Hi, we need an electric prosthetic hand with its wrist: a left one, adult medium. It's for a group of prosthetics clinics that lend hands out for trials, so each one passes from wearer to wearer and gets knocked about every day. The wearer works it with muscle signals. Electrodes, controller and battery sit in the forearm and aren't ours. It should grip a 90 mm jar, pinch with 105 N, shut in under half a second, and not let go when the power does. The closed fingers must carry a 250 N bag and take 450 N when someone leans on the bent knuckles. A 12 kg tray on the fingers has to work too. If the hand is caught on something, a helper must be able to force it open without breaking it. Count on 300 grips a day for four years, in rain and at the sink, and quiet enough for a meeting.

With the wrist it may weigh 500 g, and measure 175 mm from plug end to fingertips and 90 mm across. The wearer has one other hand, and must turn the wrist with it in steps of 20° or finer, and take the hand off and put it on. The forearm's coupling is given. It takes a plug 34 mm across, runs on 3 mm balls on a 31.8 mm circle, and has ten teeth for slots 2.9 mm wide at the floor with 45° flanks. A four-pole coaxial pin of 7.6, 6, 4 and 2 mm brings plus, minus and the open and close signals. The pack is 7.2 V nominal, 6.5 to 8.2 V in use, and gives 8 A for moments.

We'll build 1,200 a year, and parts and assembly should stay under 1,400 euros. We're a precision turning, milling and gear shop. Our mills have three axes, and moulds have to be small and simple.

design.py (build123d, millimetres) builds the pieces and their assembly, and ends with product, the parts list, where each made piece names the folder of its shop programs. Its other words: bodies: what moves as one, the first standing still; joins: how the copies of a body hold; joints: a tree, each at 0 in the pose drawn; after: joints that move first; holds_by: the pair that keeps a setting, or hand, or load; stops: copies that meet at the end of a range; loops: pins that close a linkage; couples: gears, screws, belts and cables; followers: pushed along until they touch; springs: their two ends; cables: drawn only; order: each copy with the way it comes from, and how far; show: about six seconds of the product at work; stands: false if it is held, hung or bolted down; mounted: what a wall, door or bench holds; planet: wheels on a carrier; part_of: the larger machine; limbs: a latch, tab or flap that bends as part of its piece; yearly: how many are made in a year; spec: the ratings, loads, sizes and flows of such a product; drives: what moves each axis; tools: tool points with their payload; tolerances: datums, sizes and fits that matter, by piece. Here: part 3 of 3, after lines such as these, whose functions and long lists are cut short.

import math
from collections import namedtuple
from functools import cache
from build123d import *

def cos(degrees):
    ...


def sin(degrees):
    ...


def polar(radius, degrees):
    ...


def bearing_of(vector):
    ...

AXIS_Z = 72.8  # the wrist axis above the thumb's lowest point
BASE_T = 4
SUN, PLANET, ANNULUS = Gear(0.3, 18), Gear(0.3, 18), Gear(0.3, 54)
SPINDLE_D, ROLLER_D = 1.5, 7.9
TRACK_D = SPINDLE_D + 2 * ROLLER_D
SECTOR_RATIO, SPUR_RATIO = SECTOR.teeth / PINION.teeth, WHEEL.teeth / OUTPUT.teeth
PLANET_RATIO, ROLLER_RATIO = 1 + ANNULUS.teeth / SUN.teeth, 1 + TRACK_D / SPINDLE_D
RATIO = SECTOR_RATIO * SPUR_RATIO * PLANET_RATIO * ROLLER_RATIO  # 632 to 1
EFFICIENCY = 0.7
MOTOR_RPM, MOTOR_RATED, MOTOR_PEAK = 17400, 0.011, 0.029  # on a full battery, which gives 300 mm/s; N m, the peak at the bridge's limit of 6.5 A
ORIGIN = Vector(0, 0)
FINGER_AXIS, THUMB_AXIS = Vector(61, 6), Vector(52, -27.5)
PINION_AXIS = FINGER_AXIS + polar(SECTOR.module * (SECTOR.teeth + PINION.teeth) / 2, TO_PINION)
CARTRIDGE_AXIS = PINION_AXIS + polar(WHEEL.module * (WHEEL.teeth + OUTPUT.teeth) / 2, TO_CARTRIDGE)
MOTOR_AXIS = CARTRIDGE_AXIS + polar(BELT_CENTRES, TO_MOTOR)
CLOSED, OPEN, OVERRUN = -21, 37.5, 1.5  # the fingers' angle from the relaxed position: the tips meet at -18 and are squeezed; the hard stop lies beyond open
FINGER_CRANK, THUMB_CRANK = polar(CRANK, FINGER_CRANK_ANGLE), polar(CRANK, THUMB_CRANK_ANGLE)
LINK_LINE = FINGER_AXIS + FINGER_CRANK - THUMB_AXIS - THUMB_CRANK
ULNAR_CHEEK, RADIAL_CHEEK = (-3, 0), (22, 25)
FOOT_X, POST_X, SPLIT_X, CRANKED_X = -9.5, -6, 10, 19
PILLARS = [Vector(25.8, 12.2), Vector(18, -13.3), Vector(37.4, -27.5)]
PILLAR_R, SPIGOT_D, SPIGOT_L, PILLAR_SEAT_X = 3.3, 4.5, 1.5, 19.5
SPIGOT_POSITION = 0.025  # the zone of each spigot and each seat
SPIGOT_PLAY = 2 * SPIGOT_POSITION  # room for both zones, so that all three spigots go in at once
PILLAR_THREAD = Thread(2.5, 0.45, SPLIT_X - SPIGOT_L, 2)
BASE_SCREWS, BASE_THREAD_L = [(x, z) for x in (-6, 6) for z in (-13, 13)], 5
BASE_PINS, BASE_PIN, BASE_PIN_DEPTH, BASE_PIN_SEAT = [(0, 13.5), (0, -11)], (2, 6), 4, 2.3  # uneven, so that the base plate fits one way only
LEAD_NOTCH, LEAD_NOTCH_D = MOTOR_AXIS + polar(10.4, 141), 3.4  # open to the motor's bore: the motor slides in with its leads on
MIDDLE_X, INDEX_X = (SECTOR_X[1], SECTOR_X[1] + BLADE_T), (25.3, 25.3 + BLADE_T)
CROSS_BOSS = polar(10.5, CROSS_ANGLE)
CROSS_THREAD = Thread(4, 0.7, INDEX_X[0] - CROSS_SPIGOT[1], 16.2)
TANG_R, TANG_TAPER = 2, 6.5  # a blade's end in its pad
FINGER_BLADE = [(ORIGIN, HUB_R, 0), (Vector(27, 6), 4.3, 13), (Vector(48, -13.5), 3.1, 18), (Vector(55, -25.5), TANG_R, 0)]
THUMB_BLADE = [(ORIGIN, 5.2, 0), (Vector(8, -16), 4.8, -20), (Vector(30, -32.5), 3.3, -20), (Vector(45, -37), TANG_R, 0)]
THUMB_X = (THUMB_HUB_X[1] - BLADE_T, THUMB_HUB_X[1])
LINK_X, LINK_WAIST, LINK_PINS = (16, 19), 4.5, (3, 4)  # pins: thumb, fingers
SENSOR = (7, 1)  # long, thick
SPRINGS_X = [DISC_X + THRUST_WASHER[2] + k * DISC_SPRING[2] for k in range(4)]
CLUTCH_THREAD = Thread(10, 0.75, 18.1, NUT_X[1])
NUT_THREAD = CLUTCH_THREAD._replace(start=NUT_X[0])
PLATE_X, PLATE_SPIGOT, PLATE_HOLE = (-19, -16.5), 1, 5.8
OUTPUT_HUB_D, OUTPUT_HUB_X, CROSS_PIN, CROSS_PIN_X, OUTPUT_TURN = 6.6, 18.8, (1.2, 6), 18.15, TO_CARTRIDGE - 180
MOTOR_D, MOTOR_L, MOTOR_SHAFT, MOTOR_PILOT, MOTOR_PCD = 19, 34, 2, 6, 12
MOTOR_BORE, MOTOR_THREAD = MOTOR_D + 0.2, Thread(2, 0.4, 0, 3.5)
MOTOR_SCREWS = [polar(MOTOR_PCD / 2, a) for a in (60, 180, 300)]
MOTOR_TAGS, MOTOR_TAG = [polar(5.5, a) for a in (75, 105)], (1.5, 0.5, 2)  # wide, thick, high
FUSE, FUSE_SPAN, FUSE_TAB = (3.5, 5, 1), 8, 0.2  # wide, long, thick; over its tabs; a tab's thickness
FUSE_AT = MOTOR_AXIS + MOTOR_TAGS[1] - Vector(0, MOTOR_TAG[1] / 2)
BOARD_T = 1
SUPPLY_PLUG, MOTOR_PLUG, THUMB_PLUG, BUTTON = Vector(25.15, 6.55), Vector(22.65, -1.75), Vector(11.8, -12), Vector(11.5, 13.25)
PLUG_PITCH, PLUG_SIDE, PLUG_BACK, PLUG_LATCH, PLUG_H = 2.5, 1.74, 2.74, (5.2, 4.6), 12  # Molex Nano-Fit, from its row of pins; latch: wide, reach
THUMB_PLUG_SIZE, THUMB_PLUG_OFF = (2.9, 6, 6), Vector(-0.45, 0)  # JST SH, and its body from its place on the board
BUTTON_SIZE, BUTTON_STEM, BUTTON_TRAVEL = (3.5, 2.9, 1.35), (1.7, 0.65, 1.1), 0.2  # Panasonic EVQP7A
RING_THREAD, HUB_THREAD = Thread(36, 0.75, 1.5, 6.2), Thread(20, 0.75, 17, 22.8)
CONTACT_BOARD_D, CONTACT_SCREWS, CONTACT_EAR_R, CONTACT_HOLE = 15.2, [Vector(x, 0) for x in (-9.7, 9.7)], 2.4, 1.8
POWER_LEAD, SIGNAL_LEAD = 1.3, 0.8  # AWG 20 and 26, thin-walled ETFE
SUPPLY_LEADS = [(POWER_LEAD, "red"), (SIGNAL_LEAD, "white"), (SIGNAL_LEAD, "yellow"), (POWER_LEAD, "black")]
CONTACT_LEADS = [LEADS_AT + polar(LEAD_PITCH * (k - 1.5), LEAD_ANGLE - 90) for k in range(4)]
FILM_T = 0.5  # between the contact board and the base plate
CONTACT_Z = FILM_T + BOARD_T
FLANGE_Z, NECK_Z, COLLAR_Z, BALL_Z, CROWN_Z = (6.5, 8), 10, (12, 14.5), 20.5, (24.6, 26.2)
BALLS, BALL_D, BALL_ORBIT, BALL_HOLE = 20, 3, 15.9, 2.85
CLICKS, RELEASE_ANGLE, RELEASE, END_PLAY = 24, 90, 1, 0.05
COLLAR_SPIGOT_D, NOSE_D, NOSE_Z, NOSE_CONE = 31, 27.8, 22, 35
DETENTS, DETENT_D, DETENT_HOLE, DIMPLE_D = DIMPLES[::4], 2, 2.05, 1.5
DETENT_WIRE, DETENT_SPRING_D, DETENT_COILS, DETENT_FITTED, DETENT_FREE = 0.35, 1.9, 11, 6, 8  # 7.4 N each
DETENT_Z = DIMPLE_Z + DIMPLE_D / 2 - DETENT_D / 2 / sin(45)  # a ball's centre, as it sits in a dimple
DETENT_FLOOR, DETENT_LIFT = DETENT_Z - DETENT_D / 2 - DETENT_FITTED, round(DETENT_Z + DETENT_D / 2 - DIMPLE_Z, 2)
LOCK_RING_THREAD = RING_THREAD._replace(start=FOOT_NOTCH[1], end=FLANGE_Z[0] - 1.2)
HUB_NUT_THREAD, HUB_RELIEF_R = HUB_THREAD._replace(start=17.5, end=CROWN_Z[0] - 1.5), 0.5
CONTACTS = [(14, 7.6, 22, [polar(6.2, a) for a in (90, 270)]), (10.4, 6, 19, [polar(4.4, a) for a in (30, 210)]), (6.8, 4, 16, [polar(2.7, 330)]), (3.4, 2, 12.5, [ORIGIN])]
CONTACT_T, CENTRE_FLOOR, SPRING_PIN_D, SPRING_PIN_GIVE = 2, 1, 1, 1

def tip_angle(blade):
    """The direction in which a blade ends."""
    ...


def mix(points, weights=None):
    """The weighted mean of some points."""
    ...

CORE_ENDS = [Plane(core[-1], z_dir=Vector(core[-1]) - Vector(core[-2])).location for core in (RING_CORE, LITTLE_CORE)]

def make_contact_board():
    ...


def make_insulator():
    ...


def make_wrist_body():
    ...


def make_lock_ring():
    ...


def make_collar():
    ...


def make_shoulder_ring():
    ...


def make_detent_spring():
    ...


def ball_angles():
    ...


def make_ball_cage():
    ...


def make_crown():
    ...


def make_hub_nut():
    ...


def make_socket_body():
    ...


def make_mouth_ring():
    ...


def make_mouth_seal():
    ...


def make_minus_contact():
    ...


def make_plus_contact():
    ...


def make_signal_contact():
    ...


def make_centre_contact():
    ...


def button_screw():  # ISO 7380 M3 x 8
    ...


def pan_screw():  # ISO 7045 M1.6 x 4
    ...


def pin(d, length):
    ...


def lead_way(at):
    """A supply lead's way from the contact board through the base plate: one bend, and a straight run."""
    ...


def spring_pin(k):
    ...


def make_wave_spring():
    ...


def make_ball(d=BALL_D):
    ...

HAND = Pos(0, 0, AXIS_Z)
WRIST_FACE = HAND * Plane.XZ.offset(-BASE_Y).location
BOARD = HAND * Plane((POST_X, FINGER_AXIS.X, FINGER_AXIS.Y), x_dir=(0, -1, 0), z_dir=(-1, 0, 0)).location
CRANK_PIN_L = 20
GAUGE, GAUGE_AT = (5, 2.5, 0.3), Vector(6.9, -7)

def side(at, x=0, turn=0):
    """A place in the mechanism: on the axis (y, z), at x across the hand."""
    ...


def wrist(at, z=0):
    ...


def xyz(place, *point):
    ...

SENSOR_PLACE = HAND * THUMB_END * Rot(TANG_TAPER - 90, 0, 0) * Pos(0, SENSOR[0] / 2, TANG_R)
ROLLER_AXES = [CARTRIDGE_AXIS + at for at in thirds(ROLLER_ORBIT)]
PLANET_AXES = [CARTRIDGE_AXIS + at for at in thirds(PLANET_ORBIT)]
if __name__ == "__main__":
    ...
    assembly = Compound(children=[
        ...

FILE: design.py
        *[wrist(Vector(at), -BASE_T - BASE_PIN_DEPTH) * pin(*BASE_PIN) for at in BASE_PINS],  # Base pin
        *[wrist(Vector(at)) * button_screw() for at in BASE_SCREWS],  # Base screw
        WRIST_FACE * make_insulator(),  # Insulator-1
        wrist(ORIGIN, FILM_T) * make_contact_board(),  # Contact board-1
        *[wrist(at, CONTACT_Z) * pan_screw() for at in CONTACT_SCREWS],  # Contact screw
        WRIST_FACE * make_wrist_body(),  # Wrist body-1
        WRIST_FACE * make_lock_ring(),  # Lock ring-1
        wrist(ORIGIN, NECK_Z) * make_wave_spring(),  # Wave spring-1
        WRIST_FACE * make_collar(),  # Collar-1
        WRIST_FACE * make_shoulder_ring(),  # Shoulder ring-1
        WRIST_FACE * make_ball_cage(),  # Ball cage-1
        *[wrist(polar(BALL_ORBIT, a), BALL_Z) * make_ball() for a in ball_angles()],  # Ball
        WRIST_FACE * make_crown(),  # Crown-1
        *[wrist(at, DETENT_FLOOR) * make_detent_spring() for at in DETENTS],  # Detent spring
        *[wrist(at, DETENT_Z) * make_ball(DETENT_D) for at in DETENTS],  # Detent ball
        WRIST_FACE * make_hub_nut(),  # Hub nut-1
        WRIST_FACE * make_socket_body(),  # Socket body-1
        WRIST_FACE * make_mouth_ring(),  # Mouth ring-1
        WRIST_FACE * make_mouth_seal(),  # Mouth seal-1
        WRIST_FACE * make_minus_contact(),  # Minus contact-1
        WRIST_FACE * make_plus_contact(),  # Plus contact-1
        WRIST_FACE * make_signal_contact(),  # Signal contact-1
        WRIST_FACE * make_centre_contact(),  # Centre contact-1
        *[wrist(at) * spring_pin(0) for at in CONTACTS[0][3]],  # Minus pin
        *[wrist(at) * spring_pin(1) for at in CONTACTS[1][3]],  # Plus pin
        *[wrist(at) * spring_pin(2) for at in CONTACTS[2][3]],  # Signal pin
        *[wrist(at) * spring_pin(3) for at in CONTACTS[3][3]],  # Centre pin
    ])


# ---- Product

ALLOY, BRONZE, STAINLESS, HARD_STAINLESS = "aluminium 7075-T6", "phosphor bronze", "stainless steel 303", "stainless steel 420"
CASE_STEEL, TOUGH_STEEL, RACE_STEEL = "case-hardening steel 16MnCr5", "alloy steel 42CrMo4", "bearing steel 100Cr6"
ACROSS, BACK_ACROSS, OUTWARD, INWARD = [1, 0, 0], [-1, 0, 0], [0, 1, 0], [0, -1, 0]


def made(name, material, finish, *threads, **more):
    return {name: {"folder": name.lower().replace(" ", "_"), "material": material, "finish": finish, **({"threads": list(threads)} if threads else {}), **more}}


def bought(name, what, material=None, finish=None, grams=None, **more):
    return {name: {"bought": what, **({"material": material, "finish": finish, "grams": grams} if material else {}), **more}}


def thread(t, at=ORIGIN, male=False):
    return {"male": male, "d": t.d, "pitch": t.pitch, "from": [at.X, at.Y, t.start], "to": [at.X, at.Y, t.end]}


def copies(name, *numbers):
    return [f"{name}-{k}" for k in numbers]


def ones(*names):
    return [f"{name}-1" for name in names]


def hinge(name, on, axis, **more):
    return {"name": name, "type": "hinge", "on": on, "moves": name, "at": xyz(side(axis), 0, 0, SPLIT_X), "axis": ACROSS, **more}


def put(what, way=None, travel=40, **more):
    return {"put": what if isinstance(what, list) else [what if what[0] == "@" or what[-1].isdigit() else what + "-1"], **({"from": way, "travel": travel} if way else {}), **more}


def group(name, *steps):
    return {"group": name, "steps": list(steps)}


def way(degrees):
    """A direction in the plane of the digits."""
    return [0, round(cos(degrees), 4), round(sin(degrees), 4)]


def bearing_pair(name, k):
    return [f"{name} outer-{k}", f"{name} inner-{k}"]


def lead(d, colour, *points):
    return {"d": d, "finish": colour + " plastic", "through": [list(p) for p in points]}


def hand(x, y, z, *direction, body="hand"):
    return (body, xyz(HAND, x, y, z), *([list(direction)] if direction else []))


def in_plug(at, high):
    """A lead's end in its way of a plug on the main board."""
    return ("hand", xyz(BOARD, at.X, at.Y, BOARD_T + high), ACROSS)


def supply_lead(k, d, colour):
    """From the contact board through the potting, round the motor and over the belt guard, side by side between the ways of plus and minus."""
    path = lead_way(CONTACT_LEADS[k])
    potted = [("hand", xyz(WRIST_FACE, *(path @ share)), [round(c, 3) for c in (Location((0, 0, 0), WRIST_FACE.orientation) * Pos(path % share)).position]) for share in (0, 0.27, 0.55, 1)]
    plus, minus = [(-22.2, 11, 9.8), (-25.1, 20, 9.6), (-25.9, 32.7, 10.1)], [(-19.2, 11.8, 12.9), (-22.8, 20.5, 12.1), (-23.9, 28.5, 12.5)]
    return lead(d, colour, *potted, *[hand(*mix(pair, (3 - k, k))) for pair in zip(plus, minus)], in_plug(SUPPLY_PLUG + Vector(PLUG_PITCH * (k - 1.5), 0), PLUG_H))


def motor_lead(k, colour):
    """From the motor's tag, or from the fuse on the other tag, round the motor's rear edge, along its side through the frame's notch, and over the belt guard."""
    tag, notch = [MOTOR_AXIS + MOTOR_TAGS[0], FUSE_AT - Vector(0, FUSE_SPAN)][k], LEAD_NOTCH + polar(0.7, 50 + 180 * k)
    rear, onward = [([(19.4, 14.5, 9.3), (17.2, 11.5, 10.1)], [(-13.1, 9.9, 9.1), (-20, 13, 11), (-22, 20.1, 9), (-25, 32.4, 4.3)]),
                    ([(20.1, 11.9, 0.3), (19.4, 8.6, 4.9), (16.5, 8, 7.1)], [(-13, 8.9, 7.9), (-20.2, 11.2, 9.7), (-22.9, 17.6, 9.3), (-25.1, 35.3, 5.6)])][k]
    return lead(POWER_LEAD, colour, hand(PLATE_X[1] + MOTOR_L + 1.5, tag.X, tag.Y), *[hand(*p) for p in rear], *[hand(x, notch.X, notch.Y, *BACK_ACROSS) for x in (11, ULNAR_CHEEK[0])],
                *[hand(*p) for p in onward], in_plug(MOTOR_PLUG + Vector(PLUG_PITCH * (0.5 - k), 0), PLUG_H))


def thumb_lead(k, colour):
    """Two leads from the slip sensor and two from the gauge; their loop under the thumb's pivot is the slack."""
    s, face = 0.6 * (k - 1.5), THUMB_X[0] - 0.3
    gauge = THUMB_AXIS + GAUGE_AT
    from_tip = [("thumb", xyz(SENSOR_PLACE, k - 0.5, SENSOR[0] / 2, SENSOR[1] / 2), way(tip_angle(THUMB_BLADE) + 180 - TANG_TAPER)), hand(18.2 + 0.6 * k, 84.5, -56.2, body="thumb"),
                hand(face - 0.4, 77, -50.5 + s, body="thumb"), hand(face - 1.4, 62, -40.5 + s, body="thumb")]
    from_gauge = [hand(face, gauge.X, gauge.Y + s - 0.6, *BACK_ACROSS, body="thumb")]
    return lead(0.5, colour, *(from_tip if k < 2 else from_gauge), hand(11, 55, -36.5 + s), hand(5, 49 + s, -29), hand(3, 50.5 + s, -18.5), hand(-5, 52 + s, -15), hand(-13, 50.5 + s, -14.3),
                hand(-16.5, 49.7 + s, k - 11, 0, 0, 1), in_plug(THUMB_PLUG + THUMB_PLUG_OFF + Vector(0, k - 1.5), THUMB_PLUG_SIZE[2]))


THIRDS = (1, 2, 3)
PINCH, BAG, LEANING = 105, 250, 450  # rated loads, N
BALL_COPIES = copies("Ball", *range(1, BALLS + 1))
SIXTHS = range(1, len(DETENTS) + 1)
DISC_SPRINGS = copies("Disc spring", *range(1, len(SPRINGS_X) + 1))
CONTACT_NAMES = ("Minus", "Plus", "Signal", "Centre")
SPRING_PINS = [pin for kind, contact in zip(CONTACT_NAMES, CONTACTS) for pin in copies(f"{kind} pin", *range(1, len(contact[3]) + 1))]
MOTOR = "ironless DC motor 19 x 34, 7.2 V 14 W, 15300 rpm, 0.5 ohm"
FINGER_WAY, THUMB_WAY = way(tip_angle(FINGER_BLADE)), way(tip_angle(THUMB_BLADE))

product = {
    "name": "Myoelectric hand with quick-disconnect wrist",
    "yearly": 1200,
    "pieces": {
        **made("Shell", "silicone", "#86604a plastic"),
        **made("Ulnar frame", ALLOY, "aluminium", *[thread(PILLAR_THREAD, at) for at in PILLARS]),
        **made("Radial frame", ALLOY, "aluminium"),
        **made("Bush", BRONZE, "bronze"),
        **made("Small bush", BRONZE, "bronze"),
        **made("Motor plate", ALLOY, "aluminium"),
        **made("Sector", CASE_STEEL, "steel"),
        **made("Middle lever", ALLOY, "aluminium", thread(CROSS_THREAD, CROSS_BOSS)),
        **made("Index lever", ALLOY, "aluminium"),
        **made("Thumb lever", ALLOY, "aluminium"),
        **made("Link", BRONZE, "bronze"),
        **made("Finger pad", "TPU", "dark grey plastic"),
        **made("Thumb pad", "TPU", "dark grey plastic"),
        **made("Finger bow", "stainless spring steel 301", "stainless steel"),
        **made("Core tip", "TPU", "dark grey plastic"),
        **made("Thumb pin", HARD_STAINLESS, "stainless steel"),
        **made("Link pin", HARD_STAINLESS, "stainless steel"),
        **made("Finger shaft", HARD_STAINLESS, "stainless steel"),
        **made("Pinion shaft", CASE_STEEL, "steel"),
        **made("Spur wheel", CASE_STEEL, "steel"),
        **made("Clutch hub", BRONZE, "bronze", thread(CLUTCH_THREAD, male=True)),
        **made("Clutch disc", BRONZE, "bronze"),
        **made("Clutch nut", TOUGH_STEEL, "steel", thread(NUT_THREAD)),
        **made("Cartridge housing", CASE_STEEL, "steel"),
        **made("End cap", ALLOY, "aluminium"),
        **made("Output pinion", CASE_STEEL, "steel"),
        **made("Carrier", TOUGH_STEEL, "steel"),
        **made("Planet", BRONZE, "bronze"),
        **made("Ring gear", TOUGH_STEEL, "steel"),
        **made("Sun gear", TOUGH_STEEL, "steel"),
        **made("Lock rotor", TOUGH_STEEL, "steel"),
        **made("Lock spring", "spring steel", "steel", flexible=True),
        **made("Lock driver", TOUGH_STEEL, "steel"),
        **made("Roller", RACE_STEEL, "steel"),
        **made("Roller sleeve", BRONZE, "bronze"),
        **made("Axle", RACE_STEEL, "steel"),
        **made("Friction ring", RACE_STEEL, "steel"),
        **made("Sun spindle", RACE_STEEL, "steel"),
        **made("Main board", "FR4", "green plastic"),
        **made("Board cover", "PA6", "black plastic"),
        **made("Contact board", "FR4", "black plastic"),
        **made("Base plate", ALLOY, "#3a3634 anodised", thread(RING_THREAD)),
        **made("Wrist body", ALLOY, "#221f1f anodised", thread(HUB_THREAD)),
        **made("Lock ring", ALLOY, "#6a6562 anodised", thread(LOCK_RING_THREAD, male=True)),
        **made("Collar", ALLOY, "black anodised"),
        **made("Shoulder ring", HARD_STAINLESS, "#747376 steel"),
        **made("Ball cage", ALLOY, "black anodised"),
        **made("Crown", HARD_STAINLESS, "stainless steel"),
        **made("Detent spring", "spring steel", "steel"),
        **made("Hub nut", TOUGH_STEEL, "#8a8682 nickel", thread(HUB_NUT_THREAD, male=True)),
        **made("Socket body", "acetal (POM)", "#4a4543 plastic"),
        **made("Mouth ring", "acetal (POM)", "#524d4a plastic"),
        **made("Mouth seal", "silicone", "black rubber"),
        **{name: piece for kind in CONTACT_NAMES for name, piece in made(f"{kind} contact", BRONZE, "nickel").items()},
        **made("Belt guard", "PA6", "black plastic"),
        **made("Insulator", "PET", "black plastic"),

        **{name: piece for kind, (_, _, floor, _) in zip(CONTACT_NAMES, CONTACTS)  # drawn as fitted, with their tips pressed in
           for name, piece in bought(f"{kind} pin", f"barbed spring contact pin 1 x {floor - CONTACT_Z + SPRING_PIN_GIVE:g} with solder tail, stroke 1.5, 3.5 A", "brass", "gold", round(0.005 * floor, 2)).items()},
        **bought("Cord", "polyester cord 0.7", "cloth", "#6d4c39 plastic", 0.1, flexible=True),
        **bought("Motor case", MOTOR, "steel", "steel", 42, threads=[thread(MOTOR_THREAD, at) for at in MOTOR_SCREWS]),
        **bought("Motor rotor", MOTOR, "copper", "copper", 8),
        **bought("Motor pulley", "press-on timing pulley GT2 14 teeth, flanged, bore 2", "aluminium", "aluminium", 0.9),
        **bought("Spindle pulley", "press-on timing pulley GT2 14 teeth, bore 3", "aluminium", "aluminium", 0.8),
        **bought("Belt", "timing belt round-tooth 2 mm, 36 teeth, 4 wide", "rubber", "black rubber", 0.4, flexible=True),
        **bought("Small bearing outer", "BEARING 683"), **bought("Small bearing inner", "BEARING 683"),
        **bought("Bearing outer", "BEARING 684"), **bought("Bearing inner", "BEARING 684"),
        **bought("Crank pin", f"hardened dowel pin {LINK_PINS[1]} x {CRANK_PIN_L}, steel, ISO 8734", "steel", "steel", 1.97),
        **bought("Cross pin", f"hardened dowel pin {CROSS_PIN[0]} x {CROSS_PIN[1]}, steel, DIN 6325", "steel", "steel", 0.05),
        **bought("Pad pin", "spring pin 1.5 x 8, ISO 8752", "spring steel", "steel", 0.08),
        **bought("Base pin", "spring pin 2 x 6, ISO 8752", "spring steel", "steel", 0.1),
        **bought("Wave spring", "stainless wave spring 33 x 29.2 x 0.25, 3 waves, free height 3.6, 11 N at 2 mm", "stainless steel 304", "stainless steel", 0.37),
        **bought("Clip", "DIN6799 3.2"),
        **bought("Disc spring", "Belleville washer 20 x 10.2 x 0.5, free height 1.15, 254 N at 0.49 mm", "spring steel", "blackened steel", 0.91),
        **bought("Thrust washer", "hardened shim ring 14 x 20 x 0.5, DIN 988", "spring steel", "steel", 0.63),
        **bought("Motor fuse", "resettable PTC motor fuse with solder tabs, 16 V, holds 2 A, trips at 3.5 A, within 3 s at 6.5 A", "PET", "nickel", 0.05),
        **bought("Frame screw", "ISO4762 M2.5x16"), **bought("Keeper screw", "ISO4762 M2.5x5"), **bought("Board screw", "ISO4762 M2x10"),
        **bought("Plate screw", "ISO4762 M2x16"), **bought("Index screw", "ISO10642 M4x12"), **bought("Motor screw", "ISO10642 M2x5"),
        **bought("Base screw", "ISO7380 M3x8"), **bought("Contact screw", "ISO7045 M1.6x4"),
        **bought("Ball", "BALL 3"), **bought("Detent ball", "BALL 2"),
        **bought("Magnet", "neodymium disc magnet 4 x 2.5, magnetised across its diameter", "steel", "nickel", 0.24),
        # The film answers only to a change of strain, such as the stick-slip tremor of an object that starts to slide.
        **bought("Slip sensor", "piezo film sensor, PVDF in rubber, 4 x 7", "PET", "black plastic", 0.05),
        **bought("Strain gauge", "foil strain gauge 350 ohm, 5 x 2.5", "PET", "#c07a2a plastic", 0.01),
        **bought("Supply plug", "Molex Nano-Fit header and keyed plug, 4 ways, 6.5 A", "PA6", "black plastic", 0.9),
        **bought("Motor plug", "Molex Nano-Fit header and keyed plug, 2 ways, 6.5 A", "PA6", "black plastic", 0.5),
        **bought("Thumb plug", "JST SH header and keyed plug, 4 ways", "PA6", "white plastic", 0.15),
        **{name: piece for part, grams in (("Button", 0.025), ("Button stem", 0.002)) for name, piece in bought(part, "side-push tactile switch EVQP7A, 12 V 50 mA", "PA6", "black plastic", grams).items()},
        **bought("Potting", "soft polyurethane potting resin", "resin", "black plastic", 0.15),
    },
    "bodies": {
        # The forearm's coupling is no part of the hand. Its race holds the balls and its teeth hold the crown.
        "forearm": [*ones("Ball cage", "Crown"), *BALL_COPIES],
        "hand": [*ones("Shell", "Cord", "Ulnar frame", "Radial frame", "Small bush", "Thumb pin", "Cartridge housing", "Keeper screw", "End cap", "Ring gear", "Friction ring", "Motor plate", "Motor case", "Motor fuse",
                       "Belt", "Belt guard", "Main board", "Board cover", "Supply plug", "Motor plug", "Thumb plug", "Button", "Potting", "Base plate", "Insulator", "Contact board",
                       "Wrist body", "Lock ring", "Wave spring", "Hub nut", "Socket body", "Mouth ring", "Mouth seal", *[f"{kind} contact" for kind in CONTACT_NAMES]), *SPRING_PINS,
                 *[c for name, n in (("Frame screw", 3), ("Bush", 3), ("Clip", 2), ("Small bearing outer", 2), ("Bearing outer", 2), ("Motor screw", 3), ("Plate screw", 2), ("Board screw", 2), ("Base pin", 2),
                                     ("Base screw", 4), ("Contact screw", 2), ("Detent spring", len(DETENTS))) for c in copies(name, *range(1, n + 1))]],
        "release": ones("Collar", "Shoulder ring"),
        "fingers": [*ones("Sector", "Middle lever", "Index lever", "Index screw", "Finger shaft", "Magnet", "Crank pin", "Finger bow"), *[c for name in ("Finger pad", "Pad pin", "Core tip") for c in copies(name, 1, 2)]],
        "link": ones("Link"),
        "thumb": [*ones("Thumb lever", "Link pin", "Slip sensor", "Strain gauge", "Thumb pad"), "Pad pin-3", *copies("Small bush", 2, 3)],
        "pinion": [*ones("Pinion shaft", "Clutch hub", "Spur wheel", "Clutch disc", "Thrust washer", "Clutch nut"), *DISC_SPRINGS],
        "carrier": [*ones("Carrier", "Output pinion", "Cross pin"), *copies("Axle", 4, 5, 6), *copies("Bearing inner", 1, 2)],
        "backlock": [*ones("Sun gear", "Lock rotor", "Lock spring", "Lock driver"), *copies("Axle", *THIRDS), "Small bearing inner-2"],
        "spindle": ones("Sun spindle", "Spindle pulley", "Small bearing inner"),
        "motor": ones("Motor rotor", "Motor pulley"),
        "button": ones("Button stem"),
        **{f"detent {k}": [f"Detent ball-{k}"] for k in SIXTHS},
        **{f"planet {k}": [f"Planet-{k}"] for k in THIRDS},
        **{f"roller {k}": [f"Roller-{k}", f"Roller sleeve-{k}"] for k in THIRDS},
    },
    "joins": [[a if a[-1].isdigit() else a + "-1", b if b[-1].isdigit() else b + "-1", kind] for kind, pairs in {
        "press": [("Bush-1", "Ulnar frame"), ("Bush-2", "Ulnar frame"), ("Bush-3", "Radial frame"), ("Small bush-1", "Radial frame"), ("Small bush-2", "Thumb lever"), ("Small bush-3", "Thumb lever"),
                  ("Finger shaft", "Sector"), ("Finger shaft", "Middle lever"), ("Crank pin", "Sector"), ("Crank pin", "Middle lever"),
                  ("Pad pin-1", "Middle lever"), ("Pad pin-2", "Index lever"), ("Pad pin-3", "Thumb lever"), ("Base pin-1", "Ulnar frame"), ("Base pin-2", "Ulnar frame"),
                  ("Finger pad-1", "Shell"), ("Finger pad-2", "Shell"), ("Thumb pad", "Shell"), *[(f"Roller sleeve-{k}", f"Roller-{k}") for k in THIRDS],
                  ("End cap", "Cartridge housing"), ("Ring gear", "Cartridge housing"),
                  ("Cross pin", "Carrier"), ("Sun gear", "Lock rotor"), ("Motor pulley", "Motor rotor"), ("Spindle pulley", "Sun spindle"),
                  *[(f"Axle-{k}", "Lock driver") for k in THIRDS], *[(f"Axle-{k + 3}", "Carrier") for k in THIRDS],
                  ("Small bearing outer-2", "Cartridge housing"), ("Bearing outer-1", "End cap"), ("Bearing outer-2", "Radial frame"),
                  ("Small bearing inner-1", "Sun spindle"), ("Bearing inner-1", "Carrier"), ("Collar", "Shoulder ring"),
                  *[(part, "Socket body") for part in (*SPRING_PINS, *[f"{kind} contact" for kind in CONTACT_NAMES])]],
        "glue": [("Small bearing outer-1", "Motor plate"), ("Small bearing inner-2", "Lock rotor"), ("Link pin", "Thumb lever"), ("Output pinion", "Carrier"), ("Clutch hub", "Pinion shaft"),
                 ("Magnet", "Finger shaft"), ("Finger bow", "Middle lever"), ("Core tip-1", "Finger bow"), ("Core tip-2", "Finger bow"),
                 ("Slip sensor", "Thumb lever"), ("Strain gauge", "Thumb lever"), ("Potting", "Base plate"), ("Motor fuse", "Motor case"),
                 # Threadlocker; it also seals the screws' holes in the base plate.
                 ("Clutch nut", "Clutch hub"), ("Hub nut", "Wrist body"), ("Lock ring", "Base plate"), ("Index screw", "Middle lever"), ("Keeper screw", "Ulnar frame"),
                 *[(f"{screw} screw-{k + 1}", into) for screw, n, into in (("Frame", 3, "Ulnar frame"), ("Base", 4, "Ulnar frame"), ("Board", 2, "Ulnar frame"), ("Plate", 2, "Ulnar frame"),
                                                                           ("Motor", 3, "Motor case"), ("Contact", 2, "Base plate")) for k in range(n)]],
        "solder": [*[(part, "Main board") for part in ("Supply plug", "Motor plug", "Thumb plug", "Button")], *[(pin, pin.split()[0] + " contact") for pin in SPRING_PINS]],
        "snap": [("Clip-1", "Thumb pin"), ("Clip-2", "Thumb pin"), ("Shell", "Base plate")],
        "tie": [("Cord", "Shell")],
    }.items() for a, b in pairs],
    "joints": [
        {"name": "wrist", "type": "hinge", "on": "forearm", "moves": "hand", "at": xyz(WRIST_FACE, 0, 0, BALL_Z), "axis": OUTWARD, "holds_by": ones("Detent ball", "Crown")},
        {"name": "release", "type": "slide", "on": "forearm", "moves": "release", "at": xyz(WRIST_FACE, 0, 0, NOSE_Z), "axis": OUTWARD, "range": [0, RELEASE], "after": {"wrist": RELEASE_ANGLE}},
        *[{"name": f"detent {k}", "type": "slide", "on": "hand", "moves": f"detent {k}", "at": xyz(wrist(at), 0, 0, DETENT_Z), "axis": OUTWARD, "range": [0, DETENT_LIFT]} for k, at in zip(SIXTHS, DETENTS)],
        hinge("fingers", "hand", FINGER_AXIS, range=[CLOSED, OPEN]),
        hinge("link", "fingers", FINGER_AXIS + FINGER_CRANK),
        hinge("thumb", "hand", THUMB_AXIS),
        hinge("pinion", "hand", PINION_AXIS),
        *[hinge(name, "hand", CARTRIDGE_AXIS) for name in ("carrier", "spindle")],
        hinge("backlock", "hand", CARTRIDGE_AXIS, holds_by=ones("Lock spring", "Cartridge housing")),
        hinge("motor", "hand", MOTOR_AXIS),
        {"name": "button", "type": "slide", "on": "hand", "moves": "button", "at": xyz(BOARD, BUTTON.X, BUTTON.Y, BOARD_T + BUTTON_SIZE[2] / 2), "axis": [0, 0, -1], "range": [0, BUTTON_TRAVEL]},
        *[hinge(f"planet {k}", "carrier", at) for k, at in zip(THIRDS, PLANET_AXES)],
        *[hinge(f"roller {k}", "backlock", at) for k, at in zip(THIRDS, ROLLER_AXES)],
    ],
    "stops": [{"joint": "release", "at": at, "between": ones("Shoulder ring", stop)} for at, stop in ((0, "Crown"), (RELEASE, "Wrist body"))],
    "loops": [{"between": ["link", "thumb"], "at": xyz(side(THUMB_AXIS + THUMB_CRANK), 0, 0, sum(LINK_X) / 2), "axis": ACROSS}],
    # The shell is one elastic skin that stretches over the levers, and its solid tips sit tight on the pads, which are pinned to the blades.
    "limbs": [{"name": "thumb sleeve", "of": "Shell-1", "box": [[0, 43.3, -AXIS_Z - 1], [45, 112, -34]], "at": xyz(side(THUMB_AXIS), 0, 0, SPLIT_X), "axis": ACROSS, "range": [-42, 19], "with": ones("Thumb pad")},
              {"name": "finger sleeves", "of": "Shell-1", "box": [[-50, 64.5, -32.5], [50, 130, 35]], "at": xyz(side(FINGER_AXIS), 0, 0, SPLIT_X), "axis": ACROSS, "range": [CLOSED, OPEN], "with": copies("Finger pad", 1, 2)}],
    "couples": [
        {"follows": "pinion", "drive": "fingers", "ratio": -SECTOR_RATIO, "between": ones("Pinion shaft", "Sector")},
        {"follows": "carrier", "drive": "pinion", "ratio": -SPUR_RATIO, "between": ones("Output pinion", "Spur wheel")},
        *[{"follows": f"planet {k}", "drive": "carrier", "ratio": -ANNULUS.teeth / PLANET.teeth, "between": [f"Planet-{k}", "Ring gear-1"], "planet": True} for k in THIRDS],
        {"follows": "backlock", "drive": "carrier", "ratio": PLANET_RATIO, "between": ones("Sun gear", "Planet"), "planet": True},
        *[{"follows": f"roller {k}", "drive": "backlock", "ratio": -TRACK_D / ROLLER_D, "between": [f"Roller-{k}", "Friction ring-1"], "friction": True, "planet": True} for k in THIRDS],
        {"follows": "spindle", "drive": "backlock", "ratio": ROLLER_RATIO, "between": ones("Sun spindle", "Roller"), "friction": True, "planet": True},
        {"follows": "motor", "drive": "spindle", "between": ones("Motor pulley", "Spindle pulley"), "belt": "Belt-1"},
        {"follows": "thumb sleeve", "drive": "thumb", "ratio": 1, "between": ["Thumb pad-1", "Pad pin-3"]},
        {"follows": "finger sleeves", "drive": "fingers", "ratio": 1, "between": ["Finger pad-1", "Pad pin-1"]},
    ],
    "followers": [{"joint": f"detent {k}", "between": [f"Detent ball-{k}", "Crown-1"], "toward": -1} for k in SIXTHS],
    "springs": [{"copy": "Wave spring-1", "from": ["hand", xyz(WRIST_FACE, 0, 0, NECK_Z)], "to": ["release", xyz(WRIST_FACE, 0, 0, COLLAR_Z[0])]},
                *[{"copy": f"Detent spring-{k}", "from": ["hand", xyz(wrist(at), 0, 0, DETENT_FLOOR)], "to": [f"detent {k}", xyz(wrist(at), 0, 0, DETENT_FLOOR + DETENT_FITTED)]} for k, at in zip(SIXTHS, DETENTS)]],
    "drives": [{"joint": "fingers", "by": ones("Motor case", "Motor rotor"), "rated": round(MOTOR_RATED * RATIO * EFFICIENCY, 1), "peak": round(MOTOR_PEAK * RATIO * EFFICIENCY, 1),
                "speed": round(MOTOR_RPM * 6 / RATIO), "brake": True}],
    # The payload is the tray of 120 N that the hand is rated for.
    "tools": [{"on": "Index lever-1", "at": xyz(side(FINGER_AXIS + FINGER_BLADE[-1][0]), 0, 0, (MIDDLE_X[0] + INDEX_X[1]) / 2), "payload_kg": 12}],
    # Battery rail: 6.5 to 8.2 V from two lithium cells in the socket, whose pack has its own short-circuit cut-out; 6.5 A at the peak. It comes in with the open and the close signal
    #   by the coaxial socket, its spring pins (two each for plus and minus), the contact board and the four supply leads, to a resettable fuse of 3 A on the main board, which guards the wiring.
    # Open and close signal: each to an analogue input by 10k, with 100k and 100 nF to ground, so that a lifted contact or a broken lead reads as no command.
    # Logic rail: 3.3 V, 20 mA, from the regulator on the main board, for controller and amplifiers, and through a switch for encoder and gauge.
    # Motor: bridge of four MOSFETs, each with its own gate line, by the two motor leads. Shunt, amplifier and comparator limit it to 6.5 A without the controller,
    #   and the fuse on the motor's tag ends a lasting stall. The backlock takes no current.
    # Angle encoder: on the main board, over the magnet on the finger shaft.
    # Slip sensor: buffer and analogue input; strain gauge: bridge and amplifier; each by two of the thumb leads.
    # Button: on the main board, pressed through the shell. It cuts the bridge's driver at once; held for a second, it switches the hand off or on.
    "cables": [*[supply_lead(k, *wire) for k, wire in enumerate(SUPPLY_LEADS)],
               *[motor_lead(k, colour) for k, colour in enumerate(("red", "black"))],
               *[thumb_lead(k, colour) for k, colour in enumerate(("red", "white", "green", "black"))]],
    "order": [
        *[group(f"roller {k}", put(f"Roller-{k}"), put(f"Roller sleeve-{k}", ACROSS)) for k in THIRDS],
        group("fingers", put("Finger shaft"), put("Sector", BACK_ACROSS), put("Middle lever", ACROSS), put("Link", way(bearing_of(LINK_LINE) + 180)), put("Crank pin", ACROSS), put("Magnet", BACK_ACROSS),
              put("Finger pad-1", FINGER_WAY), put("Pad pin-1", ACROSS)),
        group("index", put("Index lever"), put("Finger pad-2", FINGER_WAY), put("Pad pin-2", ACROSS)),
        group("bow", put("Finger bow"), *[put(tip, [round(c, 4) for c in Plane(end).z_dir]) for tip, end in zip(copies("Core tip", 1, 2), CORE_ENDS)]),
        group("clutch", put("Pinion shaft"), *[put(part, ACROSS) for part in ("Clutch hub", "Spur wheel", "Clutch disc", "Thrust washer", *DISC_SPRINGS, "Clutch nut")]),
        group("radial half", put("Radial frame"), put(["Bush-3", "Small bush-1"], BACK_ACROSS), put(bearing_pair("Bearing", 2), BACK_ACROSS)),
        group("thumb", put("Thumb lever"), put("Small bush-2", BACK_ACROSS), put("Small bush-3", ACROSS), put("Strain gauge", BACK_ACROSS), put("Slip sensor", way(tip_angle(THUMB_BLADE) + 90)), put("Thumb pad", THUMB_WAY),
              put("Pad pin-3", ACROSS)),
        group("cap", put("End cap"), put(bearing_pair("Bearing", 1), BACK_ACROSS)),
        # All that is pressed on the carrier goes on while an anvil backs it; the cap's rim then takes the press into the housing.
        group("output", put("Carrier"), put("@cap", ACROSS), put("Output pinion", ACROSS), put("Cross pin", way(OUTPUT_TURN), 12), put(copies("Axle", 4, 5, 6), BACK_ACROSS), put(copies("Planet", *THIRDS), BACK_ACROSS)),
        group("rollers", put("Lock driver"), put(copies("Axle", *THIRDS), BACK_ACROSS), *[put(f"@roller {k}", BACK_ACROSS) for k in THIRDS]),
        group("motor", put("Motor plate"), put(bearing_pair("Small bearing", 1), BACK_ACROSS), put("Sun spindle", ACROSS), put(ones("Motor case", "Motor rotor"), ACROSS), put("Motor fuse", ACROSS),
              put(copies("Motor screw", *THIRDS), BACK_ACROSS), put(ones("Motor pulley", "Spindle pulley"), BACK_ACROSS), put("Belt", BACK_ACROSS)),
        group("drive", put("Cartridge housing"), put(bearing_pair("Small bearing", 2), BACK_ACROSS), put("Lock rotor", BACK_ACROSS), put("Sun gear", ACROSS), put("Ring gear", ACROSS),
              put("@output", ACROSS), put("Lock spring", BACK_ACROSS), put("@rollers", BACK_ACROSS), put("Friction ring", BACK_ACROSS)),
        group("board", put("Main board"), put(ones("Supply plug", "Motor plug", "Thumb plug"), BACK_ACROSS), put(ones("Button", "Button stem"), BACK_ACROSS)),
        *[group(kind, put(f"{kind} contact"), put([pin for pin in SPRING_PINS if pin.startswith(kind)], OUTWARD)) for kind in CONTACT_NAMES],
        group("socket", put("Socket body"), *[put(f"@{kind}", INWARD) for kind in CONTACT_NAMES[::-1]]),
        group("base", put("Base plate"), put("Potting", in_place="poured")),
        group("release", put("Collar"), put("Shoulder ring", INWARD)),
        group("crown", put("Ball cage"), put("Crown", OUTWARD),
              *[put(ball, [round(-cos(a), 4), 0, round(-sin(a), 4)], 8, aside={"Crown-1": [0, -0.25, 0]}) for ball, a in zip(BALL_COPIES, ball_angles())]),
        group("wrist", put("Wrist body"), *[put(part, INWARD) for part in ("Lock ring", "Wave spring", "@release", copies("Detent spring", *SIXTHS), copies("Detent ball", *SIXTHS), "@crown", "@socket", "Mouth seal", "Mouth ring", "Hub nut")]),
        put("Ulnar frame"), put(["Bush-1", "Bush-2"], ACROSS), put(copies("Base pin", 1, 2), INWARD),
        put("@fingers", ACROSS), put("@clutch", ACROSS), put("@radial half", ACROSS), put(copies("Frame screw", *THIRDS), ACROSS),
        put("@thumb", way(-30), 60), put("Thumb pin", ACROSS), put(copies("Clip", 1, 2), OUTWARD, 12), put("Link pin", ACROSS),
        put("@index", ACROSS), put("Index screw", ACROSS),
        put("@board", BACK_ACROSS), put("Board cover", BACK_ACROSS), put(copies("Board screw", 1, 2), BACK_ACROSS),
        put("@drive", BACK_ACROSS, 60), put("Keeper screw", OUTWARD, 8), put("@motor", BACK_ACROSS, 60), put("Belt guard", BACK_ACROSS), put(copies("Plate screw", 1, 2), BACK_ACROSS),
        put("@base", INWARD), put(copies("Base screw", 1, 2, 3, 4), INWARD), put("Insulator", INWARD), put("Contact board", INWARD), put(copies("Contact screw", 1, 2), INWARD),
        put("@bow", BACK_ACROSS),
        put("Shell", OUTWARD, 140), put("Cord", in_place="tied"), put("@wrist", INWARD),
    ],
    "show": [{"move": {"fingers": OPEN}, "seconds": 1}, {"move": {"fingers": CLOSED}, "seconds": 1.2}, {"move": {"wrist": -90}, "seconds": 1.2},
             {"move": {"fingers": OPEN}, "seconds": 1}, {"move": {"fingers": CLOSED}, "seconds": 1}, {"move": {"fingers": 0, "wrist": 0}, "seconds": 1.2}],
    "tolerances": {half: {"features": [{"at": [at.X, at.Y, SPLIT_X - SPIGOT_L / 2], "d": d, "position": SPIGOT_POSITION} for at in PILLARS]}
                   for half, d in (("Ulnar frame", SPIGOT_D), ("Radial frame", SPIGOT_D - SPIGOT_PLAY))},
    "stands": False,
    "mounted": ones("Ball cage", "Crown"),
    "part_of": "forearm prosthesis with a quick-disconnect coupling",
    # Loads: the whole pinch on the thumb and on either finger; a bag in the closed fingers, and the wearer leaning on them, each shared by two.
    "spec": {"grams": 452, "volts": 7.2,
             "loads": [{"on": "Thumb lever-1", "newtons": PINCH, "way": way(tip_angle(THUMB_BLADE) - 90), "at": xyz(side(THUMB_AXIS + THUMB_BLADE[-1][0]), 0, 0, sum(THUMB_X) / 2)},
                       *[{"on": lever, "newtons": newtons, "way": way(bearing_of(at) + turn), "at": xyz(side(FINGER_AXIS + at), 0, 0, sum(span) / 2)}
                         for lever, span in zip(ones("Middle lever", "Index lever"), (MIDDLE_X, INDEX_X))
                         for newtons, at, turn in ((PINCH, FINGER_BLADE[-1][0], 90), (BAG / 2, FINGER_BLADE[1][0], 90), (LEANING / 2, FINGER_BLADE[1][0], -90))]]},
}
